Hi, we have a new one to design. A company that sells servo drives to builders of small machines (routers, packaging, pick-and-place) wants an AC servo motor under its own name, to go in the box with its 220 V three-phase drive. Many will sit on vertical axes, so it needs a 24 V holding brake that holds the full rated torque when the power goes. The rating is 1 kW: 3.18 N m at 3,000 rpm and 8.78 N m peak, in 40 °C air, bolted to an aluminium plate about 300 mm square and 12 mm thick. We expect 20,000 a year.

It must drop into the standard 86 mm flange mounting: 80 h7 pilot, 3 mm high, four M6 bolts on a 100 mm circle. The shaft is 16 h6, 35 mm out with 30 usable, with a 5 x 5 x 20 key and an M5 thread in its end. Machines leave 210 mm behind the flange face and 65 mm above the shaft's axis. Keep it under 5.5 kg, since one person fits it. The shaft sees 343 N sideways, 20 mm in front of the face, and 98 N along its axis; the bearings should last 25,000 hours at full speed. The body is to be IP65. Two leads of about 300 mm end in 4.2 mm pitch plugs, six ways for power and brake, nine for the encoder. The drive expects absolute position over RS-485 on 5 V, and has a battery to keep the turn count.

Their service people want to change a lead or the shaft seal without soldering or disturbing the bearings. The maker is a small-motor factory. Its presses make one piece a stroke, and final assembly is hand work on benches.

**Design reasoning**

**What the rating and the shaft loads ask**

1. **Load cases.** 3.18 N m at 314 rad/s is 1.0 kW. The bearing centres lie 16 and 143.5 mm behind the flange face. The 343 N side load acts 36 mm ahead of the front one, which carries 343 x (127.5 + 36) / 127.5 = 440 N. The shaft's bending stress there, at 20 mm diameter, is 16 MPa. Even tripled for notches, and with 6 MPa of shear at peak torque, that is far below C45's fatigue strength of about 250, so stiffness and bearing life decide, not strength.

2. **Aluminium frame.** The housing weighs about 0.57 kg in aluminium. In steel it would add 1.1 kg, and take an estimated 4.6 kg motor to 5.7, over the limit.

**3.18 N m from an 86 mm frame**

3. **Twelve slots, ten poles, one coil on each tooth.** A distributed winding is the alternative. Its coils cross at both ends, and each crossing adds a coil's thickness of about 5 mm. Two or three crossings at each end would take most or all of the 26 mm that the length limit leaves. Coils on single teeth end inside 8.3 mm insulators.

4. **Stack of 56 mm, bore 47.5.** Rated torque needs a shear in the air gap of 3,180 / (2 x π x 23.75² x 56) = 0.016 MPa, which is reasonable without a fan. Each tooth has 39 turns of 0.75 mm wire. Two coil sides put 34 mm² of copper in a slot of about 100 mm², and the rest leaves a lane for the winding needle. A stator of twelve separate teeth would take more copper, but needs joining and holding round; one solid ring avoids that.

5. **Surface magnets in two rows.** Twenty NdFeB arcs, 3 mm thick, are glued to a 40 mm core under 0.25 mm glass tape, with a running gap of 0.5 mm. At 3,000 rpm a 6.9 g magnet pulls outward with 15 N on 287 mm² of glue, or 0.05 MPa. Twelve slots and ten poles cog every 6 degrees, so the rows are 3 degrees apart.

6. **An extruded housing, shrunk on the stator.** A die-cast barrel 131 mm long with 1 degree of draft would need up to 2.3 mm a side bored away. An extrusion has no draft, and its solid lobes take the M4 threads at both ends. The stack is 80.10 mm in an 80 mm bore. It is at least 0.09 mm tight, and comes free only if both warm by about 100 °C, which the load test must rule out; a 3 mm pin also keys it. The corners are relieved to 43.8 mm from the axis, which leaves 6.2 mm round each mounting bolt for an M6 washer.

**A brake that holds with no power**

7. **Spring-applied, inside the housing.** A permanent-magnet brake is the alternative, but its release depends on keeping the coil's current within a window as the coil warms. Here six springs of 43 N press the armature on a disc with two faces of 29 mm mean radius: 258 x 2 x 0.029 x 0.25 = 3.7 N m at the lining's lowest friction. One face would give only 1.9.

8. **Between stator and rear shield.** Behind the rear bearing, the brake would need another sealed housing, or its dust would share the encoder's room. Here the 78 mm unit uses the stator's own 80 mm bore. A moulded cap shuts its dust off from the live connection board.

**A true shaft, kept dry**

9. **Bearings.** The front one, a 6204, is fixed on the shaft and in its shield. With 228 N of thrust (98 from outside and 130 from the spring washer) its equivalent load is about 0.68 kN, and (12.7 / 0.68)³ million turns is 36,000 hours. A 6004 of 9.4 kN gives about 17,000, too few. The rear 6002 floats, so that the shaft can grow. It runs in a steel sleeve, since a bare aluminium bore would open by about 0.02 mm more than the bearing over 70 °C. A wave washer pushes it forward with 1.85 mm x 70 N/mm = 130 N, against 98 N of thrust and 11 N of rotor with the shaft upward. The washer must be ordered to give at least 110 N, so that the front bearing never unloads.

10. **Seals.** The lip seal sits in the nose and goes in from outside. Each shield's spigot squeezes an O-ring of 1.5 mm cord to 1.2. The gaskets are 1.5 mm thick, and collars stop them at the same 1.2.

**Position that the brake can't disturb**

11. **Optical disc for angle, magnet for turns.** A magnetic angle sensor would be simpler, but the released brake sends an estimated 7 to 11 mT out of the shaft's end. A glass disc ignores that. Only the battery-backed turn count is magnetic, and its NdFeB ring gives an estimated 22 mT at the turn sensors. These, the processor and the RS-485 driver aren't in the board's model yet.

**Leads that unplug**

12. **No splices inside.** Phases and brake each end in a latching plug that goes down through its own window in the housing. Earth is a ring lug on bare metal with a toothed washer. The encoder lead plugs into its board, with a loop of wire that lets the cover come off. A hexagonal ring crimped on each jacket sits in a moulded pocket that takes pull and twist.

**Making it**

- Shields: A380, die-cast with 0.5 mm of stock on the turned seats.
- Housing: 6063-T6, sawn from extrusion and bored in one chucking, so that stator and both shields share one axis.
- Sheets: M400-50A, 0.5 mm, stamped and bonded by their varnish. The rotor's sheet would fit in the stator's bore slug, but with one piece a stroke each has its own strip.
- Shaft: C45, turned, milled and ground on its fits.
- Brake body and hub: pressed from iron powder, so grooves and pockets face along the press. Armature and plate: DC01, blanked and ground flat, since the disc's lining rubs on both.
- Insulators, wedges, board cap, brake bobbin, encoder bracket and cover: moulded PBT-GF30. Lead outlets and plug shells: moulded PA6-GF30.
- Gaskets: die-cut NBR. Cable bushes: moulded NBR.
- Bought: bearings, seals, magnets, code disc, sockets, plugs, keys, screws.

**Assembly**

1. Bond and grind the stack, insulate and wind it, then fit wedges, connection board and cap. Shrink the housing on and fit the pin.
2. Screw the front bearing into its shield with the retainer, on the bench.
3. Build the rotor, tape its magnets, fit the brake hub and balance. Press the front bearing on by its inner ring, with the shaft's shoulder backed.
4. Stand the shaft in a collet, which holds it against the magnets' pull. Lower the wound housing over it and screw the front shield on.
5. Lower the closed brake in, press the rear bearing on, and fit the rear shield. Draw the brake up to it with three screws from behind.
6. Fit the shaft seal and the encoder. Set the disc's gap, align the board and store the zero.
7. Plug in the encoder lead, close the cover and fit its outlet. Plug in and earth the power lead, fit its outlet, the key and the labels, and test.

For service, the power lead comes out after four outlet screws, two plugs and the earth screw. The encoder lead also needs the rear cover off. The seal comes out from the front once the key is pulled.

**Check against the brief**

- 3.18 N m at 3,000 rpm in 40 °C air: to be tested. The estimate is 4.25 A and a winding at 134 °C, against 155 for its class.
- 8.78 N m peak: to be tested; estimated to need about 12.4 A.
- Brake holds 3.18 N m: not shown yet. Nominal springs give 3.7 new and 3.6 at a worn gap of 0.35 mm, at the lowest friction; each must be specified to keep 37 N there, after tolerance and loss of force in heat. Release when hot and worn: to be tested.
- Flange, pilot and shaft end: met. Pilot 79.97 to 80.00 and 3 high, four 6.6 mm holes on 100; shaft 15.989 to 16.000, 35 out with 30 usable, key 5 x 5 x 20, M5.
- Length 210 mm: met, 184. Height 65 mm: met, 57.6 over the power outlet.
- Mass 5.5 kg: 4.6 estimated, to be weighed.
- 20,000 a year: open. The sheets alone take 224 x 20,000 = 4.5 million press strokes; press and bench hours are to be worked out.
- Bearings 25,000 hours: met by calculation, 36,000 at the front and (5.6 / 0.28)³ million turns, or 44,000, at the rear; grease life to be tested.
- IP65 body: to be tested. The retainer's three threads open into the front face, and only thread locker seals them; if they leak, they must be made blind. The plugs are not sealed.
- Leads of about 300 mm with six-way and nine-way plugs of 4.2 mm pitch: met, about 290 and 320 as drawn.
- Service without soldering or touching the bearings: met. The key is tight in its keyway, which makes a seal change slower.
- Absolute position: to be tested once the board is complete. The turn count is lost if the drive's battery dies while the power is off, and whenever the encoder lead is unplugged; the machine must then be homed again.

design.py (build123d, millimetres) builds the pieces and their assembly, and ends with product, the parts list, where each made piece names the folder of its shop programs. Its other words: bodies: what moves as one, the first standing still; joins: how the copies of a body hold; joints: a tree, each at 0 in the pose drawn; after: joints that move first; flexible: thin and springy; stops: copies that meet at the end of a range; springs: their two ends; cables: drawn only; order: each copy with the way it comes from, and how far; show: about six seconds of the product at work; stands: false if it is held, hung or bolted down; mounted: what a wall, door or bench holds; in_place: wound, tied or threaded where it sits; yearly: how many are made in a year; spec: the ratings, loads, sizes and flows of such a product; drives: what moves each axis; tools: tool points with their payload; tolerances: datums, sizes and fits that matter, by piece. Part 1 of 3:

FILE: design.py
"""AC servo motor with holding brake and flying leads: 86 mm flange, 1 kW, 3.18 N m at 3000 rpm.

Pieces on the axis have z toward the rear and y up. A size that ends in _AT is a distance behind the flange face.
"""
import math
from functools import cache

from build123d import *


# Frame
FRAME, LOBE, RELIEF = 86, 29, 33  # across the flats, half a flat, where the corner relief's slope starts
LOBE_R, RELIEF_R = 2, 1
FLANGE_T, FLANGE_R = 8, 7.5
HOUSING_AT, SHIELD_AT, COVER_AT, LENGTH = 9, 140, 152, 184
PORT_X, PORT_Y = 24.5, 38.5  # a screw port in each of the eight lobes
NOTCH_W, NOTCH_DEPTH = 8.5, 4.2
TAP = {3: 2.5, 4: 3.3, 5: 4.2}
CLEAR = {2.2: 2.6, 3: 3.4, 4: 4.5}
LEAD_IN, STOCK = 0.5, 0.5
PLATE_PRESS, STATOR_PRESS, SLEEVE_PRESS = 0.04, 0.1, 0.06  # the last two are shrunk into aluminium, and stay tight at full heat

# Mounting face, to the 86 mm servo flange standard
PILOT_D, PILOT_H, BOLT_CIRCLE, BOLT_D = 80, 3, 100, 6.6
RIM_BORE, NOSE_D, NOSE_BORE = 74.5, 34, 29
LEDGE_W, LEDGE_H, LEDGE_R = 3, 1.2, 0.5  # a step inside the rim, and another round the nose
RETAINER_CIRCLE, RETAINER_ANGLE, FACE_HOLE_D = 53.5, 90, 3.2
FACE_HOLE_DEPTH, FACE_CORE_DEPTH = 13, 6

WEB, RIB, FOOT_R, BOSS_DRAFT = 3.5, 2.5, 0.8, 2.5
SPIGOT_L, FRONT_SPIGOT_D, FRONT_POCKET_D, SPIGOT_BORE, SPIGOT_PLAY = 5, 79, 74, 72, 0.03
GROOVE_FROM, GROOVE_W, GROOVE_DEPTH, CORD = 1.4, 2, 1.2, 1.5
SPIGOT_LAND = (GROOVE_FROM + GROOVE_W + SPIGOT_L - LEAD_IN) / 2  # from a spigot's root to the middle of the land that centres it
FRONT_ORING, REAR_ORING = 76, 77
SEAL_D, SEAL_W, SEAL_AT, SEAL_STOP_BORE, SEAL_BOSS_AT = 28, 4, 2, 25, 7
FRONT_BEARING, FRONT_BEARING_AT = (20, 28.6, 47, 14), 9  # 6204: bore, inner ring, outside, width
REAR_BEARING, REAR_BEARING_AT = (15, 20.4, 32, 9), 139  # 6002
FRONT_HUB_D, SHOULDER_BORE, SEAL_BOSS_D, BOSS_D = 53, 42, 35.5, 6
PORT_CORE_D, PORT_CORE_DEPTH, CORE_RIM, CORE_BRIDGE = 5, 6.5, 1.6, 16
RETAINER_AT = FRONT_BEARING_AT + FRONT_BEARING[3]
RETAINER_D, RETAINER_BORE, RETAINER_T = 63, 41, 2
FRONT_HUB_AT = RETAINER_AT - 0.1  # short of the outer ring, so that the retainer grips it
CIRCLIP_D, HUB_CLIP_D, CIRCLIP_T, CIRCLIP_W = 19.2, 16.4, 1.2, 1.75  # grooves and section of the snap rings SW 20 and SW 17
REAR_HUB_D, SLEEVE_D, SLEEVE_BORE, SLEEVE_L, LIP_BORE = 44, 37, 32.04, 10.5, 24  # the fit closes the sleeve's bore by 0.03
WAVE_BORE, WAVE_T, WAVES, WAVE_TURNS = 25, 0.3, 5, 3

# Housing
EXTRUDED_BORE, PORT_TAP_DEPTH, PORT_DRILL = 78, 12, 15
PHASE_WINDOW, PHASE_WINDOW_AT, BRAKE_WINDOW, BRAKE_WINDOW_AT, WINDOW_R = (17.5, 9.5), 108.3, (8, 8.5), 125.3, 2.5  # the lead's two plugs go down through these
EARTH_SCREW, LUG_T, LUG_L, LOCK_WASHER_T = (5.5, 116.5), 0.8, 8, 0.4
STATOR_PIN, STATOR_PIN_D, STATOR_PIN_L = (10.4, 83), 3, 6

# Stator: twelve slots, 39 turns of 0.75 wire on each tooth, which fill a third of the slot with copper
TEETH, SHEET, SHEETS, STACK_AT = 12, 0.5, 112, 37
STACK_L = SHEET * SHEETS
STATOR_D, STATOR_BORE, TOOTH_W, SLOT_MOUTH = 80, 47.5, 6.5, 2.6
TIP_AT, YOKE_AT, SLOT_R = 25, 35.4, 0.8  # along a tooth's centre line
STACK_NOTCH_W, STACK_NOTCHES = 3.2, 4
INSULATOR_D, INSULATOR_BORE, INSULATOR_T, INSULATOR_H, INSULATOR_WALL = 77.6, 47.8, 3, 8.3, 1.4
LINER_T, LINER_LIP, LINER_L = 0.25, 2.1, STACK_L + 2 * INSULATOR_T  # its lips reach the slot's mouth, and its ends the insulators' faces
WEDGE_T, WEDGE_LAP, WEDGE_BLADE, WINDING_PLAY = 0.8, 1.5, 1.2, 0.05
WIRE_D, NEEDLE_LANE = 0.75, 2.2
WEDGE_FROM = TIP_AT + LINER_T + WINDING_PLAY
COIL_FROM, COIL_TO = WEDGE_FROM + WEDGE_T + WINDING_PLAY, YOKE_AT - LINER_T - WINDING_PLAY
PIN_D, PIN_L, PIN_DEPTH, PIN_PRESS, PIN_R, PIN_ANGLE, POST_D = 1, 8.5, 4, 0.01, 37.3, 24, 2.8
RING_D, RING_BORE, RING_LIFT, BOARD_T, PIN_HOLE_D = 77.6, 48, 10.3, 1.6, 1.3
RING_AT = STACK_AT + STACK_L + RING_LIFT
PHASE_SOCKET, PHASE_PLUG, PHASE_MOUTH_Y = (18.6, 9.9, 4.4), (15.9, 7.7), 37.5  # Micro-Fit, five ways in a row
PHASE_PITCH, PHASE_PAD_Y, PHASE_LEG, PHASE_HOLE_D = 6, 26.5, 0.64, 1.2
PHASE_PADS = {phase: (k * PHASE_PITCH, PHASE_PAD_Y) for phase, k in zip("UVW", (1, 0, -1))}
BOARD_CAP_D, BOARD_CAP_WALL, BOARD_CAP_LID, BOARD_CAP_ROOM, HOOD_END_Y = 79.8, 0.9, 1.2, 13.1, 33.5

# Rotor: ten poles in two rows, a half cogging period apart
POLES, ROWS, ROW_OFFSET = 10, 2, 3
CORE_D, CORE_SEAT_D, CORE_PLAY, MAGNET_T, MAGNET_ARC, TAPE_T = 40, 22, 0.04, 3, 30, 0.25
MAGNET_L = 27.4  # it lies against its plate, and ends 0.6 short of its row, whose sheets vary by 1% in thickness
NUB_W, NUB_H, CORE_HOLE_D, CORE_HOLE_R = 1.9, 1, 4, 15.5
CORE_KEYWAY_W, CORE_KEYWAY_R, TAB_PLAY = 3, 9.9, 0.1
PLATE_D, PLATE_T = 45, 2

# Shaft end: 16 h6 with a DIN 6885 key and an M5 centre thread
SHAFT_D, SHAFT_OUT, SHAFT_USABLE, SHOULDER_R = 16, 35, 30, 0.5
KEY_W, KEY_L, KEYWAY_DEPTH, END_THREAD, END_THREAD_DEPTH = 5, 20, 3, 5, 15
COLLAR_D, NECK_D, SPAN_D, STUB_D, BEARING_FIT = 26, 19.5, 17, 8, 0.01
END_CENTRE_D, KEYWAY_W = 6.2, KEY_W - 0.02  # the keyway is P9: its flanks grip the key
STUB_AT, STUB_END, STUB_CENTRE_D, STUB_FLAT, STUB_FLAT_L = 150.5, 163, 4, 0.5, 7

# Brake: spring-applied, released by 24 V
# At 120 C and 21.6 V the coil pulls 450 N across the new gap, and still lets go when wear has opened it to 0.35.
BRAKE_D, BRAKE_BORE, BRAKE_L, BRAKE_GAP = 78, 22, 19, 0.2
BRAKE_PILOT_D, BRAKE_PILOT_L, BRAKE_RECESS_D, BRAKE_RECESS = SPIGOT_BORE - 0.2, SPIGOT_L + 0.3, 34, 1.5
COIL_BORE, COIL_D, COIL_DEPTH, BOBBIN_WALL, BOBBIN_SUNK = 42, 60, 14, 0.8, 0.5
BRAKE_CIRCLE, BRAKE_ANGLE, MOUNT_CIRCLE, MOUNT_ANGLE, MOUNT_SEAT = 72, 30, 66, 15, 10  # the screws that close it, and those that hold it on the rear shield
BRAKE_THREAD, BRAKE_DRILL, TAIL_D, TAIL_L = 7.5, 9, 0.6, 2.2
BRAKE_SOCKET, BRAKE_PLUG, BRAKE_MOUTH_Y, BRAKE_PITCH, BRAKE_SLOT_W, POTTING_Y = (6, 6, 4.4), (5.6, 5.5), 38.5, 2, 8, 35
SPRINGS, SPRING_CIRCLE, SPRING_POCKET_D, POCKET_DEPTH = 6, 69, 5.3, 11.5
SPRING_D, SPRING_WIRE, SPRING_FREE, SPRING_COILS = 5, 0.9, 15.25, 8
ARMATURE_T, BRAKE_PLATE_T, BRAKE_PLATE_FLAT, SPACER_D, SPACER_BORE = 3.8, 2.3, 34.3, 5, 3.2
DISC_D, DISC_T, LINING_BORE, LINING_H, DISC_BOSS_D, DISC_BOSS_L = 66, 3.5, 50, 0.5, 44, 4
HUB_SQUARE, HUB_R, HUB_L, HUB_PLAY, HUB_LEAD_IN, HUB_KEY_L, HUB_KEYWAY_DEPTH = 28, 5, 12, 0.1, 0.8, 10, 2.3  # DIN 6885 for a 17 shaft
BRAKE_AT = SHIELD_AT - BRAKE_L
ARMATURE_AT = BRAKE_AT - BRAKE_GAP - ARMATURE_T
DISC_AT = ARMATURE_AT - DISC_T
BRAKE_PLATE_AT = DISC_AT - BRAKE_PLATE_T
HUB_AT = ARMATURE_AT - LINING_H - HUB_L
HUB_KEY_AT = HUB_AT + (HUB_L - HUB_KEY_L) / 2
SPACER_L, SPRING_L = BRAKE_AT - DISC_AT, POCKET_DEPTH + BRAKE_GAP
PUNCH_LAND = 0.2  # a flat beside each pressed chamfer

# Encoder
BRACKET_D, BRACKET_WALL, BRACKET_H, BRACKET_BORE, BRACKET_PILOT = 46, 2, 12, 20, 1.2
EAR_R, EAR_W, EAR_ANGLE, BOARD_POST_R, BOARD_POST_ANGLE, BOARD_POST_D = 28.5, 7.5, 180, 24.5, 30, 5.5
PILOT_HOLE_D, GUIDE_D, GUIDE_PIN_D, KEY_NOTCH_W = 1.85, 2, 1.5, 8  # the board floats 0.2 each way until it is aligned
TRACK_R, LED_D, LED_H, LED_SLOT_W = 15, 4.7, 5.5, 3
ENCODER_HUB_D, ENCODER_HUB_L, DISC_SEAT, DISC_PILOT_D, SET_SCREW_Z, SET_SCREW_L = 18, 11, 9, 11.9, 5.5, 5
CODE_DISC_D, CODE_DISC_BORE, CODE_DISC_T, TURN_MAGNET_D, TURN_MAGNET_T = 38, 12, 1, 18, 1
CODE_DISC_AT = COVER_AT + DISC_SEAT
ENCODER_BOARD_D, ENCODER_BOARD_BORE, ENCODER_BOARD_AT = 56, 8, COVER_AT + BRACKET_H
SOCKET_Y, SOCKET_SIZE, SOCKET_PITCH, PLUG_PROUD = 20, (12, 4.25, 4.2), 1.25, 3
LED_PADS, LED_HOLE_D = [(26, -1.3), (26, 1.3)], 0.8

# Cover and outlets
GASKET_T, GASKET_GAP = 1.5, 1.2
COVER_STOP_D, POWER_STOP_D, SIGNAL_STOP_D = 8, 5.3, 4.4  # collars round the screws that keep that gap
COVER_WALL, COVER_DRAFT, COVER_SLOT_H, COVER_SEAT_AT, COVER_CORE_D = 2.5, 0.5, 4.6, 175, 5.2
COVER_L = LENGTH - COVER_AT - GASKET_GAP
CAP_DRAFT, CAP_WALL, CABLE_H = 3, 2, 5.6
POWER_CAP_AT, POWER_CAP_H, POWER_TAIL_H, POWER_SLOPE = 78, 13.4, 9.2, (34, 40)
POWER_PLAN = [(11, 0), (15, 7), (15, 23), (12, 33), (12, 56)]  # half width, distance from the nose
POWER_SCREWS, POWER_SEAT_H, POWER_RECESS = [(11, 11), (-11, 11), (8, 52), (-8, 52)], 7.2, 6.6
POWER_CABLE_D, POWER_BUSH_W = 8.5, 11
SIGNAL_CAP_AT, SIGNAL_CAP, SIGNAL_CHAMFER, SIGNAL_WALL = 172.5, (26, 17.5, 11.6), 8, 1.6
SIGNAL_SCREWS, SIGNAL_SEAT_H, SIGNAL_RECESS = [(9.5, 5.3), (-9.5, -5.3)], 6.7, 4.8
SIGNAL_CABLE_D, SIGNAL_SLEEVE_D, SIGNAL_BUSH_W, SIGNAL_HOLE, SIGNAL_SLOT = 5.5, 7.5, 7.6, (0, 2.5), (11, 5.5)
BUSH_SUNK, BUSH_FLANGE, BUSH_LIP, BUSH_SQUEEZE = 0.8, 1.4, 0.9, 0.2
POWER_CLAMP_FLATS, SIGNAL_CLAMP_FLATS, CLAMP_L, CLAMP_PLAY, FORK_T = 10, 7, 3, 0.1, 1.6  # hexagonal crimps on the jackets
CORE_WIRE_D, BRAKE_WIRE_D, SIGNAL_WIRE_D = 1.6, 1, 0.8
CAUTION_LABEL, CAUTION_AT, SERIAL_LABEL, SERIAL_AT, LABEL_T = (36, 20), 122, (20, 14), 38, 0.1

# Plugs: 4.2 pitch receptacle housings (Mini-Fit), three columns, in back shells
PITCH, SILO, SILO_L, PLUG_L, PLUG_SUNK, CONTACT_D, CONTACT_L = 4.2, 3.7, 8, 11.6, 10.1, 2.2, 14.7
CONTACT_END = PLUG_SUNK - PLUG_L - SILO_L + 1 + CONTACT_L
SHELL_WALL, SHELL_STRAIGHT, SHELL_SHOULDER, SHELL_L, SHELL_NECK, LATCH_W = 2.3, 19, 27, 33, 11.5, 4.5
SHELL_BEVEL, SHELL_BEVEL_L = 0.8, 2  # round the mouth
GRIPS, GRIP_PITCH, GRIP_STEP = 3, 2, (0.5, 0.2)  # steps for the fingers, in the flanks and in top and bottom
SHELL_CLAMP_Z = 22


def polar(radius, angle):
    return radius * math.cos(math.radians(angle)), radius * math.sin(math.radians(angle))


def turned(point, angle):
    c, s = polar(1, angle)
    return point[0] * c - point[1] * s, point[0] * s + point[1] * c


def circle_of(radius, count, first=0):
    return [polar(radius, first + 360 * k / count) for k in range(count)]


def four_times(points):
    return [turned(p, 90 * k) for k in range(4) for p in points]


def level(z):
    return Plane.XY.offset(z)


TIE_PORTS = four_times([(-PORT_X, PORT_Y)])
COVER_PORTS = four_times([(PORT_X, PORT_Y)])
RETAINER_SCREWS = circle_of(RETAINER_CIRCLE / 2, 3, RETAINER_ANGLE)
BRAKE_SCREWS = circle_of(BRAKE_CIRCLE / 2, 3, BRAKE_ANGLE)
MOUNT_SCREWS = circle_of(MOUNT_CIRCLE / 2, 3, MOUNT_ANGLE)
BRAKE_SPRINGS = circle_of(SPRING_CIRCLE / 2, SPRINGS)
BRACKET_SCREWS = circle_of(EAR_R, 3, EAR_ANGLE)
BOARD_SCREWS = circle_of(BOARD_POST_R, 3, BOARD_POST_ANGLE)
GUIDE_PINS = circle_of((BRACKET_D - BRACKET_WALL) / 2, 2, 120)
HALF_SLOT = 180 / TEETH
SLOT_ANGLES = [360 / TEETH * k for k in range(TEETH)]
PAIR_ANGLES = SLOT_ANGLES[1::2]  # the two teeth beside each of these slots are wound with one wire
COIL_PINS = [polar(PIN_R, a + side * PIN_ANGLE) for a in PAIR_ANGLES for side in (-1, 1)]
ROW_ANGLES = [-ROW_OFFSET / 2, ROW_OFFSET / 2]
WINDOWS = [(PHASE_WINDOW, PHASE_WINDOW_AT), (BRAKE_WINDOW, BRAKE_WINDOW_AT)]
CAP_SCREWS = [(-x, POWER_CAP_AT + y) for x, y in POWER_SCREWS]  # across and along the housing's top
BASE = (Align.CENTER, Align.CENTER, Align.MIN)
HEAD = (Align.CENTER, Align.CENTER, Align.MAX)
UPWARD = (Align.CENTER, Align.MIN)


# Outlines and features that several pieces share
def frame_outline():
    """The square with relieved corners that housing, rear shield and cover have."""
    with BuildSketch() as outline:
        Polygon(*four_times([(FRAME / 2, LOBE), (RELIEF, LOBE), (LOBE, RELIEF), (LOBE, FRAME / 2)]), align=None)
        fillet([v for v in outline.vertices() if max(abs(v.X), abs(v.Y)) > RELIEF + 1], LOBE_R)
        fillet([v for v in outline.vertices() if abs(math.hypot(v.X, v.Y) - math.hypot(LOBE, RELIEF)) < 0.01], RELIEF_R)
    return outline.sketch


def room_outline(wall):
    """The room inside that outline, which passes round the eight screw ports."""
    boss = NOTCH_W / 2 + wall - 0.25
    out, bay, core = FRAME / 2 - wall, PORT_X - boss, PORT_Y - boss
    with BuildSketch() as outline:
        with BuildLine():
            FilletPolyline(*four_times([(out, bay), (core, bay), (core, LOBE - wall), (LOBE - wall, core), (bay, core), (bay, out)]), radius=8 * [1.5, wall + 2.5, 1.5], close=True)
        make_face()
    return outline.sketch


def lobe_notches(ports, open_corner, width=NOTCH_W):
    """Room for a screw head in four lobes: open to the flat, and to the relief too if open_corner."""
    with BuildSketch() as notches:
        x, y = ports[0]
        with PolarLocations(0, 4), Locations((x, y)):
            Circle(width / 2)
            Rectangle(width, width, align=(Align.CENTER, Align.MIN))
            if open_corner:
                with Locations((math.copysign(width / 2, x), width / 4)):
                    Rectangle(width, 1.5 * width)
    return notches.sketch


def revolved(profile):
    """A solid of revolution about z from (diameter, z) points."""
    with BuildPart() as part:
        with BuildSketch(Plane.XZ):
            Polygon(*[(d / 2, z) for d, z in profile], align=None)
        revolve(axis=Axis.Z)
    return part.part


def ring(outside, bore, length):
    with BuildPart() as part:
        with BuildSketch():
            Circle(outside / 2)
            Circle(bore / 2, mode=Mode.SUBTRACT)
        extrude(amount=length)
    return part.part


def drilled(size, depth):
    """A blind drilled hole down from z = 0, with the drill's point."""
    return revolved([(0, 0), (size, 0), (size, -depth), (0, -depth - 0.3 * size)])


def tapped(size, thread, depth):
    """A blind tapped hole down from z = 0."""
    return revolved([(0, 0), (size, 0), (size, -thread), (TAP[size], -thread), (TAP[size], -depth), (0, -depth - 0.3 * TAP[size])])


def cast_boss(d, top, draft=BOSS_DRAFT):
    """A boss of that diameter at its top, which stands on a shield's web with a rounded foot."""
    foot = d / 2 + (top - WEB) * math.tan(math.radians(draft))
    with BuildPart() as part:
        with BuildSketch(Plane.XZ) as half:
            Polygon((0, WEB - 1), (foot + 1, WEB - 1), (foot + 1, WEB), (foot, WEB), (d / 2, top), (0, top), align=None)
            fillet(half.vertices().sort_by_distance((foot, WEB, 0))[0], FOOT_R)
        revolve(axis=Axis.Z)
    return part.part


def spigot_profile(bore, root, way):
    """(diameter, z) of a spigot for that bore from its root to its tip, with the O-ring's groove and a lead-in."""
    d, floor = bore - SPIGOT_PLAY, bore - 2 * GROOVE_DEPTH
    steps = [(d, 0), (d, GROOVE_FROM), (floor, GROOVE_FROM), (floor, GROOVE_FROM + GROOVE_W), (d, GROOVE_FROM + GROOVE_W), (d, SPIGOT_L - LEAD_IN), (d - 2 * LEAD_IN, SPIGOT_L)]
    return [(size, root + way * z) for size, z in steps]


# Front shield
PILOT_PROFILE = [(PILOT_D - 0.01, 0), (PILOT_D - 0.01, 0.3 - PILOT_H), (PILOT_D - 0.6, -PILOT_H)]
FRONT_BORE_PROFILE = [(FRONT_BEARING[2] + 2 * LEAD_IN, FRONT_HUB_AT), (FRONT_BEARING[2], FRONT_HUB_AT - LEAD_IN), (FRONT_BEARING[2], FRONT_BEARING_AT), (SHOULDER_BORE, FRONT_BEARING_AT),
                      (SHOULDER_BORE, SEAL_BOSS_AT), (SEAL_STOP_BORE, SEAL_BOSS_AT)]
SEAL_BORE_PROFILE = [(SEAL_STOP_BORE, SEAL_AT + SEAL_W), (SEAL_D, SEAL_AT + SEAL_W), (SEAL_D, SEAL_AT + LEAD_IN), (NOSE_BORE, SEAL_AT), (NOSE_BORE, -PILOT_H)]  # the seal goes in from outside


def flange_cores():
    """Two pockets in one quarter of the flange, between the spigot and the housing's outline."""
    with BuildPart() as part:
        with BuildSketch(level(HOUSING_AT + STOCK)):
            add(frame_outline())
            offset(amount=-CORE_RIM)
            with Locations((-CORE_BRIDGE / 2, CORE_BRIDGE / 2)):
                Rectangle(FRAME, FRAME, align=(Align.MAX, Align.MIN), mode=Mode.INTERSECT)
            Circle(FRONT_SPIGOT_D / 2 + STOCK + 0.2, mode=Mode.SUBTRACT)
            with Locations(TIE_PORTS[0]):
                Circle(NOTCH_W / 2 + CORE_RIM + 0.5, mode=Mode.SUBTRACT)
        extrude(amount=WEB - HOUSING_AT, taper=3)
    return part.part


@cache
def front_casting():
    """The die casting, with stock on the faces that are turned. The die parts at the flange's back."""
    with BuildPart() as part:
        with BuildSketch(level(FLANGE_T)):
            RectangleRounded(FRAME + 0.1, FRAME + 0.1, FLANGE_R)
        extrude(amount=-FLANGE_T - STOCK, taper=1)
        with BuildSketch(level(FLANGE_T)):
            add(frame_outline())
        extrude(amount=HOUSING_AT - FLANGE_T + STOCK)
        with BuildSketch(level(-STOCK)):
            Circle(PILOT_D / 2 + STOCK)
        extrude(amount=-PILOT_H, taper=2)
        with BuildSketch(level(HOUSING_AT + STOCK)):
            Circle(FRONT_SPIGOT_D / 2 + STOCK + 0.1)
        extrude(amount=SPIGOT_L - STOCK, taper=2)
        # Dished face between the pilot's rim and the nose, with a ledge along each
        nose, rim = NOSE_D / 2, RIM_BORE / 2
        with BuildSketch(Plane.XZ) as dish:
            Polygon((nose - 0.1, -PILOT_H - 1), (rim + 0.1, -PILOT_H - 1), (rim - 0.1, -LEDGE_H), (rim - LEDGE_W + 0.1, -LEDGE_H), (rim - LEDGE_W - 0.1, 0),
                    (nose + LEDGE_W + 0.2, 0), (nose + LEDGE_W, -LEDGE_H), (nose + 0.1, -LEDGE_H), align=None)
            fillet([v for v in dish.vertices() if v.Y > -PILOT_H], LEDGE_R)
        revolve(axis=Axis.Z, mode=Mode.SUBTRACT)
        # Pocket, bearing hub, screw bosses and ribs
        with BuildSketch(Plane.XZ) as pocket:
            Polygon((FRONT_HUB_D / 2 - 1, WEB), (FRONT_POCKET_D / 2 - 0.5, WEB), (FRONT_POCKET_D / 2, HOUSING_AT + SPIGOT_L), (FRONT_HUB_D / 2 - 1, HOUSING_AT + SPIGOT_L), align=None)
            fillet(pocket.vertices().group_by(Axis.Y)[0].sort_by(Axis.X)[-1], 1.5)
        revolve(axis=Axis.Z, mode=Mode.SUBTRACT)
        add(cast_boss(FRONT_HUB_D, RETAINER_AT + STOCK, 2))
        with Locations(*RETAINER_SCREWS):
            add(cast_boss(BOSS_D, RETAINER_AT + STOCK, 2))
        with BuildSketch(level(WEB - 1)):
            with PolarLocations((FRONT_HUB_D + FRONT_POCKET_D) / 4, 4, 45):
                Rectangle((FRONT_POCKET_D - FRONT_HUB_D) / 2 + 2, RIB + 0.4)
        extrude(amount=HOUSING_AT, taper=3)
        # Cored bores, and a groove between the seal's boss and the hub
        core, boss, seal = FRONT_BEARING[2] - 2 * STOCK, SEAL_BOSS_AT + STOCK, SEAL_AT + SEAL_W - STOCK
        with BuildSketch(Plane.XZ) as bores:
            Polygon(*[(d / 2, z) for d, z in (
                (0, RETAINER_AT + 1), (core + 0.4, RETAINER_AT + 1), (core - 0.6, FRONT_BEARING_AT + STOCK), (SHOULDER_BORE - 0.4, FRONT_BEARING_AT + STOCK), (SHOULDER_BORE - 1.2, WEB), (SEAL_BOSS_D, WEB),
                (SEAL_BOSS_D - 0.7, boss), (SEAL_STOP_BORE - 0.8, boss), (SEAL_STOP_BORE - 1, seal), (SEAL_D - 1, seal), (SEAL_D, -PILOT_H - 1), (0, -PILOT_H - 1))], align=None)
            fillet([v for v in bores.vertices() if abs(v.Y - WEB) < 0.01], 0.8)
        revolve(axis=Axis.Z, mode=Mode.SUBTRACT)
        with BuildSketch(level(-STOCK)):
            with PolarLocations(BOLT_CIRCLE / 2, 4, 45):
                Circle(BOLT_D / 2 - 0.3)
        extrude(amount=FLANGE_T + STOCK, taper=3, mode=Mode.SUBTRACT)
        with BuildSketch(level(-STOCK)):
            add(lobe_notches(TIE_PORTS, False, NOTCH_W - 0.6))
        extrude(amount=NOTCH_DEPTH, taper=3, mode=Mode.SUBTRACT)
        with BuildSketch(level(-STOCK)), Locations(*RETAINER_SCREWS):
            Circle(FACE_HOLE_D / 2 - 0.1)
        extrude(amount=FACE_CORE_DEPTH, taper=2.5, mode=Mode.SUBTRACT)
        # The heavy places under the housing's face are cored out
        with PolarLocations(0, 4):
            add(flange_cores(), mode=Mode.SUBTRACT)
    return part.part


def make_front_shield():
    with BuildPart() as part:
        add(front_casting())
        far, tip = 2 * FRAME, HOUSING_AT + SPIGOT_L
        add(revolved([(far, 0), *PILOT_PROFILE, (0, -PILOT_H), (0, -PILOT_H - 2), (far, -PILOT_H - 2)]), mode=Mode.SUBTRACT)
        add(revolved([(far, HOUSING_AT), *spigot_profile(FRONT_SPIGOT_D, HOUSING_AT, 1), (far, tip)]), mode=Mode.SUBTRACT)
        add(revolved([(0, RETAINER_AT + 1), (far, RETAINER_AT + 1), (far, FRONT_HUB_AT), *FRONT_BORE_PROFILE, *SEAL_BORE_PROFILE, (0, -PILOT_H)]), mode=Mode.SUBTRACT)
        with BuildSketch():
            add(lobe_notches(TIE_PORTS, False))
        extrude(amount=NOTCH_DEPTH, mode=Mode.SUBTRACT)
        with PolarLocations(BOLT_CIRCLE / 2, 4, 45):
            Hole(BOLT_D / 2)
        with Locations(*TIE_PORTS):
            Cylinder(CLEAR[4] / 2, HOUSING_AT, align=BASE, mode=Mode.SUBTRACT)
        with Locations(*RETAINER_SCREWS):
            add(drilled(FACE_HOLE_D, FACE_HOLE_DEPTH), rotation=(180, 0, 0), mode=Mode.SUBTRACT)
            Hole(1.5)  # on into the retainer's threads, which are sealed with thread locker
    return part.part


def make_bearing_retainer():
    with BuildPart() as part:
        with BuildSketch():
            Circle(RETAINER_D / 2)
            Circle(RETAINER_BORE / 2, mode=Mode.SUBTRACT)
            with Locations(*RETAINER_SCREWS):
                Circle(CLEAR[3] / 2, mode=Mode.SUBTRACT)
        extrude(amount=RETAINER_T)
    return part.part


# Housing: the stator goes in from the rear, up to the step in the bore
HOUSING_L = SHIELD_AT - HOUSING_AT
HOUSING_BORE_PROFILE = [(STATOR_D + 2 * LEAD_IN, HOUSING_L), (STATOR_D, HOUSING_L - 1), (STATOR_D, STACK_AT - HOUSING_AT), (FRONT_SPIGOT_D, STACK_AT - HOUSING_AT), (FRONT_SPIGOT_D, 1), (FRONT_SPIGOT_D + 2 * LEAD_IN, 0)]


def housing_section():
    with BuildSketch() as section:
        add(frame_outline())
        Circle(EXTRUDED_BORE / 2, mode=Mode.SUBTRACT)
    return section.sketch


def make_housing():
    top = Plane(origin=(0, FRAME / 2, -HOUSING_AT), x_dir=(1, 0, 0), z_dir=(0, -1, 0))
    with BuildPart() as part:
        extrude(housing_section(), amount=HOUSING_L)
        add(revolved([(0, HOUSING_L), *HOUSING_BORE_PROFILE, (0, 0)]), mode=Mode.SUBTRACT)
        for z, way in ((0, 180), (HOUSING_L, 0)):
            with Locations(*[(x, y, z) for x, y in TIE_PORTS]):
                add(tapped(4, PORT_TAP_DEPTH, PORT_DRILL), rotation=(way, 0, 0), mode=Mode.SUBTRACT)
        with BuildSketch(top):  # under the power outlet
            for size, station in WINDOWS:
                with Locations((0, station)):
                    RectangleRounded(*size, WINDOW_R)
            with Locations(STATOR_PIN):
                Circle(STATOR_PIN_D / 2)
            with Locations(*CAP_SCREWS, EARTH_SCREW):
                Circle(1.5)
        extrude(amount=8, mode=Mode.SUBTRACT)
    return part.part


# Rear shield
SHIELD_L = COVER_AT - SHIELD_AT
REAR_BORE_PROFILE = [(SLEEVE_D + 2 * LEAD_IN, 0), (SLEEVE_D, LEAD_IN), (SLEEVE_D, SLEEVE_L), (LIP_BORE, SLEEVE_L), (LIP_BORE, SHIELD_L)]


@cache
def rear_casting():
    """The die casting, with stock on the faces that are turned. The die parts at the face toward the housing."""
    with BuildPart() as part:
        with BuildSketch(level(-STOCK)):
            add(frame_outline())
        extrude(amount=SHIELD_L + 2 * STOCK, taper=1)
        with BuildSketch(level(-STOCK)):
            Circle(STATOR_D / 2 + STOCK + 0.1)
        extrude(amount=-SPIGOT_L, taper=2)
        # Pocket, bearing hub, screw bosses and ribs
        with BuildSketch(level(SHIELD_L + STOCK)):
            add(room_outline(WEB))
        extrude(amount=WEB - SHIELD_L - STOCK, taper=3, mode=Mode.SUBTRACT)
        fillet(part.edges().filter_by_position(Axis.Z, WEB - 0.01, WEB + 0.01), FOOT_R)
        add(cast_boss(REAR_HUB_D, SHIELD_L + STOCK))
        with Locations(*BRACKET_SCREWS):
            add(cast_boss(BOSS_D, SHIELD_L + STOCK))
        with Locations(*MOUNT_SCREWS):
            add(cast_boss(BOSS_D, MOUNT_SEAT))
        with BuildSketch(level(WEB)):
            with PolarLocations((REAR_HUB_D + MOUNT_CIRCLE) / 4, 3, MOUNT_ANGLE):
                Rectangle((MOUNT_CIRCLE - REAR_HUB_D) / 2 + 2, RIB + 0.4)
        extrude(amount=MOUNT_SEAT - WEB, taper=BOSS_DRAFT)
        add(revolved([(0, -SPIGOT_L - 1), (SPIGOT_BORE - 0.7, -SPIGOT_L - 1), (SPIGOT_BORE - 1.3, -STOCK), (SLEEVE_D - 0.6, -STOCK), (SLEEVE_D - 1.6, SLEEVE_L - STOCK),
                      (LIP_BORE - 1.2, SLEEVE_L - STOCK), (LIP_BORE - 0.7, SHIELD_L + 1), (0, SHIELD_L + 1)]), mode=Mode.SUBTRACT)
        # Cored lobes
        with BuildSketch(level(SHIELD_L + STOCK)), Locations(*TIE_PORTS):
            Circle(CLEAR[4] / 2 - 0.1)
        extrude(amount=-SHIELD_L - 2 * STOCK, taper=2.5, mode=Mode.SUBTRACT)
        with BuildSketch(level(-STOCK)), Locations(*COVER_PORTS):
            Circle(PORT_CORE_D / 2)
        extrude(amount=PORT_CORE_DEPTH + STOCK, taper=3, mode=Mode.SUBTRACT)
    return part.part


def make_rear_shield():
    with BuildPart() as part:
        add(rear_casting())
        far = 2 * FRAME
        add(revolved([(far, 0), *spigot_profile(STATOR_D, 0, -1), (SPIGOT_BORE + 2 * LEAD_IN, -SPIGOT_L), (SPIGOT_BORE, LEAD_IN - SPIGOT_L), (SPIGOT_BORE, 0), *REAR_BORE_PROFILE,
                      (far, SHIELD_L), (far, SHIELD_L + 1), (0, SHIELD_L + 1), (0, -SPIGOT_L - 1), (far, -SPIGOT_L - 1)]), mode=Mode.SUBTRACT)
        with Locations(*TIE_PORTS):
            Hole(CLEAR[4] / 2)
        with Locations(*MOUNT_SCREWS):
            Hole(CLEAR[3] / 2)
        with Locations(*COVER_PORTS, *BRACKET_SCREWS):
            Hole(1.5)
    return part.part


def make_bearing_sleeve():  # a steel seat in which the rear bearing floats
    d, bore = SLEEVE_D + SLEEVE_PRESS, SLEEVE_BORE
    return revolved([(bore + 2 * LEAD_IN, 0), (d, 0), (d, SLEEVE_L - LEAD_IN), (d - 2 * LEAD_IN, SLEEVE_L), (bore, SLEEVE_L), (bore, LEAD_IN)])


# Stator
def slot_outline(mouth_from=STATOR_BORE / 2 - 1.5):
    """One slot and its mouth, centred on x."""
    edge = (TIP_AT, TOOTH_W / 2), (YOKE_AT, TOOTH_W / 2)
    tip, root = (turned(p, -HALF_SLOT) for p in edge)
    slope = math.tan(math.radians(HALF_SLOT))
    side = [(mouth_from, -SLOT_MOUTH / 2), (tip[0] + (-tip[1] - SLOT_MOUTH / 2) * slope, -SLOT_MOUTH / 2), tip, root]
    with BuildSketch() as slot:
        Polygon(*side, (YOKE_AT / math.cos(math.radians(HALF_SLOT)), 0), *[(x, -y) for x, y in reversed(side)], align=None)
        fillet([v for v in slot.vertices() if abs(v.Y) > SLOT_MOUTH or abs(v.Y) < 0.01], SLOT_R)
    return slot.sketch


def stator_outline(stock=0):
    with BuildSketch() as sheet:
        Circle((STATOR_D + STATOR_PRESS) / 2 + stock)
        Circle(STATOR_BORE / 2, mode=Mode.SUBTRACT)
        with PolarLocations(0, TEETH):
            add(slot_outline(), mode=Mode.SUBTRACT)
        with PolarLocations(0, STACK_NOTCHES), Locations((STATOR_PIN[0], FRAME / 2 - STATOR_PIN_L - 0.1)):  # behind a tooth: for the stacking jig's bars, and the pin that keys the stack
            RectangleRounded(STACK_NOTCH_W, STATOR_PIN_L, 0.3, align=UPWARD, mode=Mode.SUBTRACT)
    return sheet.sketch


def make_stator_lamination():
    with BuildPart() as part:
        extrude(stator_outline(), amount=SHEET)
    return part.part


def liner_corners():
    """The liner's outer face, from the lip under one tooth's tip round the slot to the other."""
    side = [turned(p, -HALF_SLOT) for p in ((TIP_AT, TOOTH_W / 2 + LINER_LIP), (TIP_AT, TOOTH_W / 2), (YOKE_AT, TOOTH_W / 2))]
    return [*side, (YOKE_AT / math.cos(math.radians(HALF_SLOT)), 0), *[(x, -y) for x, y in reversed(side)]]


def make_slot_liner():
    with BuildPart() as part:
        with BuildSketch():
            with BuildLine():
                FilletPolyline(*liner_corners(), radius=SLOT_R)
                offset(amount=LINER_T, side=Side.LEFT)
            make_face()
        extrude(amount=LINER_L)
    return part.part


def wedge_corners():
    """Half of the wedge's bar: from its middle along one lip of the liner, and back along the coil."""
    faces, edge = (WEDGE_FROM, WEDGE_FROM + WEDGE_T), TOOTH_W / 2 + LINER_LIP - WEDGE_LAP
    middle = [(x / math.cos(math.radians(HALF_SLOT)), 0) for x in faces]
    return [middle[0], *[turned((x, edge), -HALF_SLOT) for x in faces], middle[1]]


def make_slot_wedge():
    """A bar that shuts the slot's mouth over both lips of the liner, with a blade that parts the two coils."""
    half = wedge_corners()
    root = (half[0][0] + half[-1][0]) / 2
    with BuildPart() as part:
        with BuildSketch():
            Polygon(*half, *[(x, -y) for x, y in half[2:0:-1]], align=None)
        extrude(amount=LINER_L)
        with BuildSketch(Plane.YZ.offset(root)), Locations((0, LINER_L / 2)):
            Rectangle(WEDGE_BLADE, LINER_L - 1)
        extrude(amount=YOKE_AT + 0.5 - root, taper=1)
    return part.part


def make_end_insulator():
    with BuildPart() as part:
        with BuildSketch():
            Circle(INSULATOR_D / 2)
            Circle(INSULATOR_BORE / 2, mode=Mode.SUBTRACT)
            with PolarLocations(0, TEETH):
                add(slot_outline(), mode=Mode.SUBTRACT)
        extrude(amount=INSULATOR_T)
        rise = INSULATOR_H - INSULATOR_T
        with BuildSketch(level(INSULATOR_T)):  # pads that keep the turns clear of the wedges
            with PolarLocations(COIL_FROM - WINDING_PLAY, TEETH, HALF_SLOT):
                Rectangle(1.6, TOOTH_W - 0.5, align=(Align.MAX, Align.CENTER))
        extrude(amount=rise, taper=0.6)
        with BuildSketch(level(INSULATOR_T)):  # a cheek at each tooth's tip
            RegularPolygon(TIP_AT - 0.05, TEETH, major_radius=False)
            Circle(INSULATOR_BORE / 2, mode=Mode.SUBTRACT)
            with PolarLocations(TIP_AT, TEETH):
                Rectangle(5, SLOT_MOUTH + 0.4, mode=Mode.SUBTRACT)
        extrude(amount=rise, taper=0.6)
        with BuildSketch(level(INSULATOR_T)):
            RegularPolygon(YOKE_AT + 0.05 + INSULATOR_WALL, TEETH, major_radius=False)
        wall = extrude(amount=rise, taper=0.6, mode=Mode.PRIVATE)
        with BuildSketch(level(INSULATOR_H)):
            RegularPolygon(YOKE_AT + 0.12, TEETH, major_radius=False)
        add(wall - extrude(amount=-rise, taper=0.6, mode=Mode.PRIVATE))
        with BuildSketch(level(INSULATOR_T)):
            with Locations(*COIL_PINS):
                Circle(POST_D / 2)
        extrude(amount=rise, taper=0.6)
        with BuildSketch(level(INSULATOR_H)):  # rests for the connection board
            with PolarLocations(YOKE_AT + 0.05 + INSULATOR_WALL / 2, TEETH, HALF_SLOT):
                Rectangle(INSULATOR_WALL - 0.3, 3)
        extrude(amount=RING_LIFT - INSULATOR_H, taper=0.6)
        with BuildSketch(level(INSULATOR_H)):
            with Locations(*COIL_PINS):
                Circle((PIN_D - PIN_PRESS) / 2)
        extrude(amount=-PIN_DEPTH, mode=Mode.SUBTRACT)
    return part.part


def tooth_winding(side):
    """The turns on the tooth along x, from the stack's front face, with their end wrapped on the pin at that side."""
    wide, slope = TOOTH_W + 2 * LINER_T, math.radians(HALF_SLOT)
    pin = Vector(*polar(PIN_R, side * (PIN_ANGLE - HALF_SLOT)), STACK_L + INSULATOR_H + WIRE_D)
    with BuildPart() as part:
        for x in (COIL_FROM, COIL_TO):
            build = x * math.tan(slope) - NEEDLE_LANE / 2 / math.cos(slope) - wide / 2
            with BuildSketch(Plane.YZ.offset(x)), Locations((0, STACK_L / 2)):
                RectangleRounded(wide + 2 * build, LINER_L + 2 * build, build)
        loft()
        with BuildSketch(Plane.YZ), Locations((0, STACK_L / 2)):
            Rectangle(wide, LINER_L)
        extrude(amount=STATOR_D / 2, mode=Mode.SUBTRACT)
        chamfer(part.edges().filter_by(Axis.Z).filter_by(lambda e: abs(abs(e.center().Y) - wide / 2) < 0.01), 0.35)
        with BuildLine() as tail:
            FilletPolyline((COIL_TO - 2, side * wide / 2.5, pin.Z - 3), (COIL_TO - 2, side * wide / 2.5, pin.Z), pin, radius=WIRE_D)
        with BuildSketch(Plane(tail.line @ 0, z_dir=tail.line % 0)):
            Circle(WIRE_D / 2)
        sweep(path=tail.line)
        with Locations(pin):
            Cylinder(PIN_D / 2 + WIRE_D, 2 * WIRE_D)
            Cylinder(PIN_D / 2, 2 * WIRE_D, mode=Mode.SUBTRACT)
    return part.part


def make_coil():
    """One wire, wound in opposite senses on the two teeth beside the slot along x. It crosses over at the rear."""
    with BuildPart() as part:
        for side in (-1, 1):
            add(tooth_winding(side), rotation=(0, 0, side * HALF_SLOT))
        with Locations((COIL_TO - 2, 0, STACK_L + INSULATOR_T + 2 * WIRE_D)):
            Cylinder(WIRE_D / 2, 2 * NEEDLE_LANE, rotation=(90, 0, 0))
    return part.part


PIN_PROFILE = [(0, 0), (PIN_D - 0.3, 0), (PIN_D, 0.3), (PIN_D, PIN_L - 0.3), (PIN_D - 0.3, PIN_L), (0, PIN_L)]


def make_coil_pin():  # knurled where it sits in the insulator
    return revolved(PIN_PROFILE)


def make_connection_board():
    with BuildPart() as part:
        with BuildSketch():
            Circle(RING_D / 2)
            Circle(RING_BORE / 2, mode=Mode.SUBTRACT)
            with Locations(*COIL_PINS):
                Circle(PIN_HOLE_D / 2, mode=Mode.SUBTRACT)
            with Locations(*PHASE_PADS.values()):
                Circle(PHASE_HOLE_D / 2, mode=Mode.SUBTRACT)
        extrude(amount=BOARD_T)
    return part.part


def header_room(wide, high, play=0):
    """The section of the mouth for a plug of that size. Its two cut corners key the plug."""
    with BuildSketch() as room:
        with Locations((0, high / 2)):
            Rectangle(wide - 1 - play, high - 1.4 - play)
        chamfer(room.vertices().group_by(Axis.Y)[0], 0.8)
    return room.sketch


def header(size, plug):
    """A shrouded socket that lies on z = 0 with its mouth at y = 0, and has a ramp for its plug's latch."""
    wide, long, high = size
    with BuildPart() as part:
        Box(wide, long, high, align=(Align.CENTER, Align.MAX, Align.MIN))
        with BuildSketch(Plane.XZ):
            add(header_room(plug[0], high))
        extrude(amount=0.7 * long, mode=Mode.SUBTRACT)
        with BuildSketch(Plane.YZ):
            Polygon((-1.8, high), (-0.2, high), (-1.4, high + 0.7), (-1.8, high + 0.7), align=None)
        extrude(amount=0.7, both=True)
    return part.part


def header_plug(size, plug):
    (_, long, high), (wide, proud) = size, plug
    with BuildPart() as part:
        with BuildSketch(Plane.XZ):
            add(header_room(wide, high, 0.1))
        extrude(amount=0.7 * long - 0.1)
        Box(wide, proud, high, align=(Align.CENTER, Align.MIN, Align.MIN))
        with BuildSketch(Plane.YZ), Locations((0, high)):  # latch
            Polygon((proud - 2.2, 0), (proud - 1.2, 0), (proud - 1.2, 0.9), (proud, 0.9), (proud, 1.6), (-2.7, 1.6), (-2.7, 0.7), (-2.2, 0.2), (-1.85, 0.2), (-1.85, 0.9), (proud - 2.2, 0.9), align=None)
        extrude(amount=1.5, both=True)
    return part.part


def make_phase_socket():
    high, row = PHASE_SOCKET[2] / 2, PHASE_PAD_Y - PHASE_MOUTH_Y
    with BuildPart() as part:
        add(header(PHASE_SOCKET, PHASE_PLUG))
        with Locations(*[(x, row, high) for x, _ in PHASE_PADS.values()]):  # legs
            Box(PHASE_LEG, PHASE_LEG, high + BOARD_T + 1, align=HEAD)
            Box(PHASE_LEG, 2, PHASE_LEG, align=(Align.CENTER, Align.MIN, Align.MAX))
    return part.part


def make_phase_plug():
    return header_plug(PHASE_SOCKET, PHASE_PLUG)


BOARD_TOP = RING_LIFT + BOARD_T
HOOD_W, HOOD_ROOM = PHASE_SOCKET[0] + 0.3, BOARD_TOP + PHASE_SOCKET[2] + 0.1


def hooded_ring(outside, bore, lid, roof, wide):
    """A drafted ring up to the lid's level, which rises to the roof over the phase socket."""
    with BuildPart() as part:
        with BuildSketch():
            Circle(outside / 2)
            Circle(bore / 2, mode=Mode.SUBTRACT)
        extrude(amount=roof, taper=0.6)
        with BuildSketch(level(roof)):
            Rectangle(2 * FRAME, 2 * FRAME)
            Rectangle(wide, FRAME / 2, align=UPWARD, mode=Mode.SUBTRACT)
        extrude(amount=lid - roof, taper=1, mode=Mode.SUBTRACT)
    return part.part


def board_cap_room():
    with BuildPart() as part:
        add(hooded_ring(BOARD_CAP_D - 2 * BOARD_CAP_WALL, RING_BORE + 2 * BOARD_CAP_WALL, BOARD_CAP_ROOM, HOOD_ROOM, HOOD_W))
        Cylinder(RING_BORE / 2 + 2, BOARD_TOP + 0.1, align=BASE)
    return part.part


def make_board_cap():
    """It stands on the stack, between the live pins and the housing, and shuts the board off from the brake's dust."""
    wall = BOARD_CAP_WALL
    with BuildPart() as part:
        add(hooded_ring(BOARD_CAP_D, RING_BORE - 0.2, BOARD_CAP_ROOM + BOARD_CAP_LID, HOOD_ROOM + wall, HOOD_W + 2 * wall))
        add(board_cap_room(), mode=Mode.SUBTRACT)
        with BuildSketch(level(HOOD_ROOM + wall)), Locations((0, HOOD_END_Y)):  # the plug's way in
            Rectangle(PHASE_PLUG[0] + 1, FRAME / 4, align=UPWARD)
        extrude(amount=BOARD_TOP - 0.2 - HOOD_ROOM - wall, taper=1, mode=Mode.SUBTRACT)
    return part.part


# Rotor
CORE_SEAT_END = STACK_AT + STACK_L + PLATE_T + 1
SHAFT_STEPS = [  # diameter, and where it ends
    (SHAFT_D - 0.005, SHAFT_USABLE - SHAFT_OUT), (FRONT_BEARING[0] + BEARING_FIT, RETAINER_AT), (COLLAR_D, STACK_AT - PLATE_T), (CORE_SEAT_D + PLATE_PRESS, CORE_SEAT_END),
    (NECK_D, HUB_AT), (SPAN_D - 0.01, REAR_BEARING_AT), (REAR_BEARING[0] + BEARING_FIT, STUB_AT), (STUB_D - 0.01, STUB_END)]
SHAFT_CHAMFERS = [LEAD_IN, LEAD_IN, 0.3, LEAD_IN, 0.3, 0.3, LEAD_IN, LEAD_IN]
CIRCLIP_AT, HUB_CLIP_AT, CLIP_GROOVE_W, END_DRILL = FRONT_BEARING_AT - CIRCLIP_T, HUB_AT + HUB_L, CIRCLIP_T + 0.1, END_THREAD_DEPTH + 4

SET_SCREW_AT, CORE_KEYWAY_AT = COVER_AT + SET_SCREW_Z, STACK_AT - CORE_KEYWAY_W / 2


def shaft_profile():
    """(diameter, z) from the output end to the encoder end. Each step has its lead-in on the side away from the collar."""
    points, start = [], -SHAFT_OUT
    for (d, end), edge in zip(SHAFT_STEPS, SHAFT_CHAMFERS):
        points += [(d - 2 * edge, start), (d, start + edge)] if start <= RETAINER_AT else [(d, start)]
        points += [(d, end)] if end <= RETAINER_AT else [(d, end - edge), (d - 2 * edge, end)]
        start = end
    return points


def key_outline(length, open_end, width=KEY_W):
    with BuildSketch() as outline:
        with Locations((length / 2, 0)):
            SlotOverall(length, width)
        if open_end:
            Rectangle(length / 2, width, align=(Align.MIN, Align.CENTER))
    return outline.sketch


def keyway_floor(diameter, z, depth=KEYWAY_DEPTH):
    return Plane(origin=(0, diameter / 2 - depth, z), x_dir=(0, 0, 1), z_dir=(0, 1, 0))


def make_shaft():
    with BuildPart() as part:
        with BuildSketch(Plane.XZ) as half:
            Polygon((0, -SHAFT_OUT), *[(d / 2, z) for d, z in shaft_profile()], (0, STUB_END), align=None)
            fillet(half.vertices().sort_by_distance((SHAFT_D / 2, SHAFT_STEPS[0][1], 0))[0], SHOULDER_R)
            with Locations((CIRCLIP_D / 2, FRONT_BEARING_AT - CLIP_GROOVE_W), (HUB_CLIP_D / 2, HUB_CLIP_AT)):
                Rectangle(2, CLIP_GROOVE_W, align=Align.MIN, mode=Mode.SUBTRACT)
        revolve(axis=Axis.Z)
        with Locations((0, 0, -SHAFT_OUT)):
            add(tapped(END_THREAD, END_THREAD_DEPTH, END_DRILL), rotation=(180, 0, 0), mode=Mode.SUBTRACT)
            Cone(END_CENTRE_D / 2, 0, END_CENTRE_D * math.sqrt(3) / 2, align=BASE, mode=Mode.SUBTRACT)
        with Locations((0, 0, STUB_END)):
            Cone(0, STUB_CENTRE_D / 2, STUB_CENTRE_D * math.sqrt(3) / 2, align=HEAD, mode=Mode.SUBTRACT)
        with BuildSketch(keyway_floor(SHAFT_D, -SHAFT_OUT)):
            add(key_outline(KEY_L, True, KEYWAY_W))
        with BuildSketch(keyway_floor(SPAN_D, HUB_KEY_AT)):
            add(key_outline(HUB_KEY_L, False, KEYWAY_W))
        with BuildSketch(keyway_floor(2 * CORE_KEYWAY_R, CORE_KEYWAY_AT, 0)):  # for the sheets' tabs, open to the rear
            add(key_outline(CORE_SEAT_END + CORE_KEYWAY_W - CORE_KEYWAY_AT, False, CORE_KEYWAY_W))
        with BuildSketch(keyway_floor(STUB_D, SET_SCREW_AT, STUB_FLAT)):  # for the encoder hub's set screw
            Rectangle(STUB_FLAT_L, STUB_D)
        extrude(amount=KEY_W, mode=Mode.SUBTRACT)
    return part.part


def make_key(length=KEY_L, open_end=True):
    with BuildPart() as part:
        extrude(key_outline(length, open_end), amount=KEY_W)
    return part.part


def rotor_outline():
    """Its tab is half the rows' offset out of line, so that a pack which is turned over makes the second row."""
    with BuildSketch() as sheet:
        Circle(CORE_D / 2)
        with PolarLocations(CORE_D / 2, POLES, 180 / POLES):  # nubs that place the magnets
            RectangleRounded(2 * NUB_H, NUB_W, 0.3)
        Circle((CORE_SEAT_D + PLATE_PRESS + CORE_PLAY) / 2, mode=Mode.SUBTRACT)
        with PolarLocations(CORE_KEYWAY_R + TAB_PLAY, 1, 90 + ROW_OFFSET / 2):
            RectangleRounded(CORE_KEYWAY_W, CORE_KEYWAY_W - TAB_PLAY, 0.3, align=(Align.MIN, Align.CENTER))
        with PolarLocations(CORE_HOLE_R, POLES // 2):
            Circle(CORE_HOLE_D / 2, mode=Mode.SUBTRACT)
    return sheet.sketch


def make_rotor_lamination():
    with BuildPart() as part:
        extrude(rotor_outline(), amount=SHEET)
    return part.part


def make_magnet():
    with BuildPart() as part:
        with BuildSketch(Plane.XZ.rotated((0, 0, -MAGNET_ARC / 2))), Locations((CORE_D / 2, 0)):
            Rectangle(MAGNET_T, MAGNET_L, align=Align.MIN)
        revolve(axis=Axis.Z, revolution_arc=MAGNET_ARC)
    return part.part


def make_magnet_wrap():
    return ring(CORE_D + 2 * (MAGNET_T + TAPE_T), CORE_D + 2 * MAGNET_T, STACK_L)


def make_balance_plate():
    return ring(PLATE_D, CORE_SEAT_D, PLATE_T)


# Brake: a closed unit, which is screwed to the rear shield from behind
def brake_pockets():
    """The springs' pockets, and a slot from the coil's groove to the rim, in which the socket lies."""
    with BuildSketch() as pockets:
        with Locations(*BRAKE_SPRINGS):
            Circle(SPRING_POCKET_D / 2)
        Rectangle(BRAKE_SLOT_W, BRAKE_D, align=UPWARD)
        Circle(COIL_D / 2, mode=Mode.SUBTRACT)
    return pockets.sketch


def brake_pressing():
    step, land = BRAKE_L - BRAKE_PILOT_L, BRAKE_PILOT_D - 2 * PUNCH_LAND
    with BuildPart() as part:
        add(revolved([(BRAKE_BORE, 0), (BRAKE_D, 0), (BRAKE_D, step), (BRAKE_PILOT_D, step), (BRAKE_PILOT_D, BRAKE_L - LEAD_IN), (land, BRAKE_L - LEAD_IN), (land - 2 * LEAD_IN, BRAKE_L),
                      (BRAKE_RECESS_D, BRAKE_L), (BRAKE_RECESS_D - 0.6, BRAKE_L - BRAKE_RECESS), (BRAKE_BORE, BRAKE_L - BRAKE_RECESS)]))
        add(ring(COIL_D, COIL_BORE, COIL_DEPTH), mode=Mode.SUBTRACT)
        extrude(brake_pockets(), amount=POCKET_DEPTH, mode=Mode.SUBTRACT)
    return part.part


def make_brake_body():
    with BuildPart() as part:
        add(brake_pressing())
        for places, z, way in ((BRAKE_SCREWS, 0, 180), (MOUNT_SCREWS, BRAKE_L, 0)):
            with Locations(*[(x, y, z) for x, y in places]):
                add(tapped(3, BRAKE_THREAD, BRAKE_DRILL), rotation=(way, 0, 0), mode=Mode.SUBTRACT)
    return part.part


# Bobbin, coil and potting have z = 0 at the bobbin's front face
BOBBIN_L, BOBBIN_BORE, BOBBIN_D = COIL_DEPTH - BOBBIN_SUNK, COIL_BORE + 0.2, COIL_D - 0.4
BARREL_D, WINDING_D = BOBBIN_BORE + 2 * BOBBIN_WALL + 0.4, BOBBIN_D - 1
BRAKE_MOUTH = Location((0, BRAKE_MOUTH_Y, BOBBIN_WALL))


def make_brake_bobbin():
    wall = BOBBIN_WALL
    with BuildPart() as part:
        add(revolved([(BOBBIN_BORE + 0.28, 0), (BOBBIN_D, 0), (BOBBIN_D, wall), (BARREL_D, wall + 0.1), (BARREL_D, BOBBIN_L - wall - 0.1), (BOBBIN_D, BOBBIN_L - wall), (BOBBIN_D, BOBBIN_L), (BOBBIN_BORE, BOBBIN_L)]))
        with BuildSketch():  # a lug that carries the socket
            Rectangle(BRAKE_SLOT_W - 0.6, BRAKE_MOUTH_Y, align=UPWARD)
            Circle(WINDING_D / 2, mode=Mode.SUBTRACT)
        extrude(amount=wall)
        with BuildSketch(), Locations((BRAKE_PITCH / 2, BARREL_D / 2)):  # the wire's start runs out in this slit, under the turns
            Rectangle(1, (COIL_D - BARREL_D) / 2 + 1, align=UPWARD)
        extrude(amount=wall + 0.1, mode=Mode.SUBTRACT)
    return part.part


def socket_tails(d, length):
    """The brake socket's two tails, or what is wrapped on them, about its mouth."""
    with BuildPart() as part:
        with BuildSketch(Plane.XZ.offset(BRAKE_SOCKET[1])), Locations((0, BRAKE_SOCKET[2] / 2)), GridLocations(BRAKE_PITCH, 0, 2, 1):
            Circle(d / 2)
        extrude(amount=length)
    return part.part


def make_brake_coil():
    """Both ends of the wire are skeined, wrapped on the socket's tails and soldered."""
    with BuildPart() as part:
        with Locations((0, 0, BOBBIN_WALL + 0.1)):
            add(ring(WINDING_D, BARREL_D, BOBBIN_L - 2 * BOBBIN_WALL - 0.2))
        with Locations(BRAKE_MOUTH):
            add(socket_tails(2 * TAIL_D, 2 * TAIL_L))
            add(socket_tails(TAIL_D, TAIL_L), mode=Mode.SUBTRACT)
    return part.part


def make_brake_socket():
    with BuildPart() as part:
        add([header(BRAKE_SOCKET, BRAKE_PLUG), socket_tails(TAIL_D, TAIL_L)])
    return part.part


def make_brake_plug():
    return header_plug(BRAKE_SOCKET, BRAKE_PLUG)


def make_brake_potting():
    with BuildPart() as part:
        add(ring(COIL_D, WINDING_D, BOBBIN_L))
        with BuildSketch():
            Rectangle(BRAKE_SLOT_W, POTTING_Y, align=UPWARD)
            Circle(WINDING_D / 2, mode=Mode.SUBTRACT)
        extrude(amount=POCKET_DEPTH - BOBBIN_SUNK)
        add([make_brake_bobbin(), make_brake_coil()], mode=Mode.SUBTRACT)
        with Locations(BRAKE_MOUTH):
            Box(*BRAKE_SOCKET, align=(Align.CENTER, Align.MAX, Align.MIN), mode=Mode.SUBTRACT)
            add(socket_tails(2 * TAIL_D, TAIL_L), mode=Mode.SUBTRACT)
    return part.part


def make_brake_spring():
    return ring(SPRING_D, SPRING_D - 2 * SPRING_WIRE, SPRING_L)


def notched_ring(bore, notch):
    """A plate of the brake, with an open slot at each of its three screws."""
    with BuildSketch() as outline:
        Circle(BRAKE_D / 2)
        Circle(bore / 2, mode=Mode.SUBTRACT)
        with PolarLocations(BRAKE_CIRCLE / 2 + SPACER_D / 2, 3, BRAKE_ANGLE):
            SlotCenterToCenter(SPACER_D, notch, mode=Mode.SUBTRACT)
    return outline.sketch


def make_brake_armature():  # it slides on the spacers, which take its torque
    with BuildPart() as part:
        extrude(notched_ring(BRAKE_BORE, SPACER_D + 0.2), amount=ARMATURE_T)
    return part.part


def hub_outline(more=0):
    """The square that drives the disc, with a corner over the keyway."""
    with BuildSketch() as outline:
        RectangleRounded(HUB_SQUARE + 2 * more, HUB_SQUARE + 2 * more, HUB_R + more, rotation=45)
    return outline.sketch


def make_brake_disc(stock=0):
    """Only the raised ring at its rim rubs. Its boss points forward, through the plate."""
    front, back = -stock, DISC_T + stock
    with BuildPart() as part:
        add(revolved([(0, -DISC_BOSS_L), (DISC_BOSS_D - 0.3, -DISC_BOSS_L), (DISC_BOSS_D, LINING_H), (LINING_BORE - 2 * LINING_H, LINING_H), (LINING_BORE + 2 * stock, front), (DISC_D - 0.15, front),
                      (DISC_D, back), (LINING_BORE + 2 * stock, back), (LINING_BORE - 2 * LINING_H, DISC_T - LINING_H), (0, DISC_T - LINING_H)]))
        with BuildSketch(level(-DISC_BOSS_L)):
            add(hub_outline(HUB_PLAY + 0.08))
        extrude(amount=DISC_BOSS_L + DISC_T, taper=0.6, mode=Mode.SUBTRACT)
        chamfer(part.faces().sort_by(Axis.Z)[0].inner_wires()[0].edges(), HUB_LEAD_IN)
    return part.part


def make_brake_plate():
    with BuildPart() as part:
        with BuildSketch():
            add(notched_ring(LINING_BORE, CLEAR[3]))
            with Locations((0, BRAKE_PLATE_FLAT)):  # room for the phase plug's latch
                Rectangle(BRAKE_D, BRAKE_D, align=UPWARD, mode=Mode.SUBTRACT)
        extrude(amount=BRAKE_PLATE_T)
    return part.part


def make_brake_spacer():
    return ring(SPACER_D, SPACER_BORE, SPACER_L)
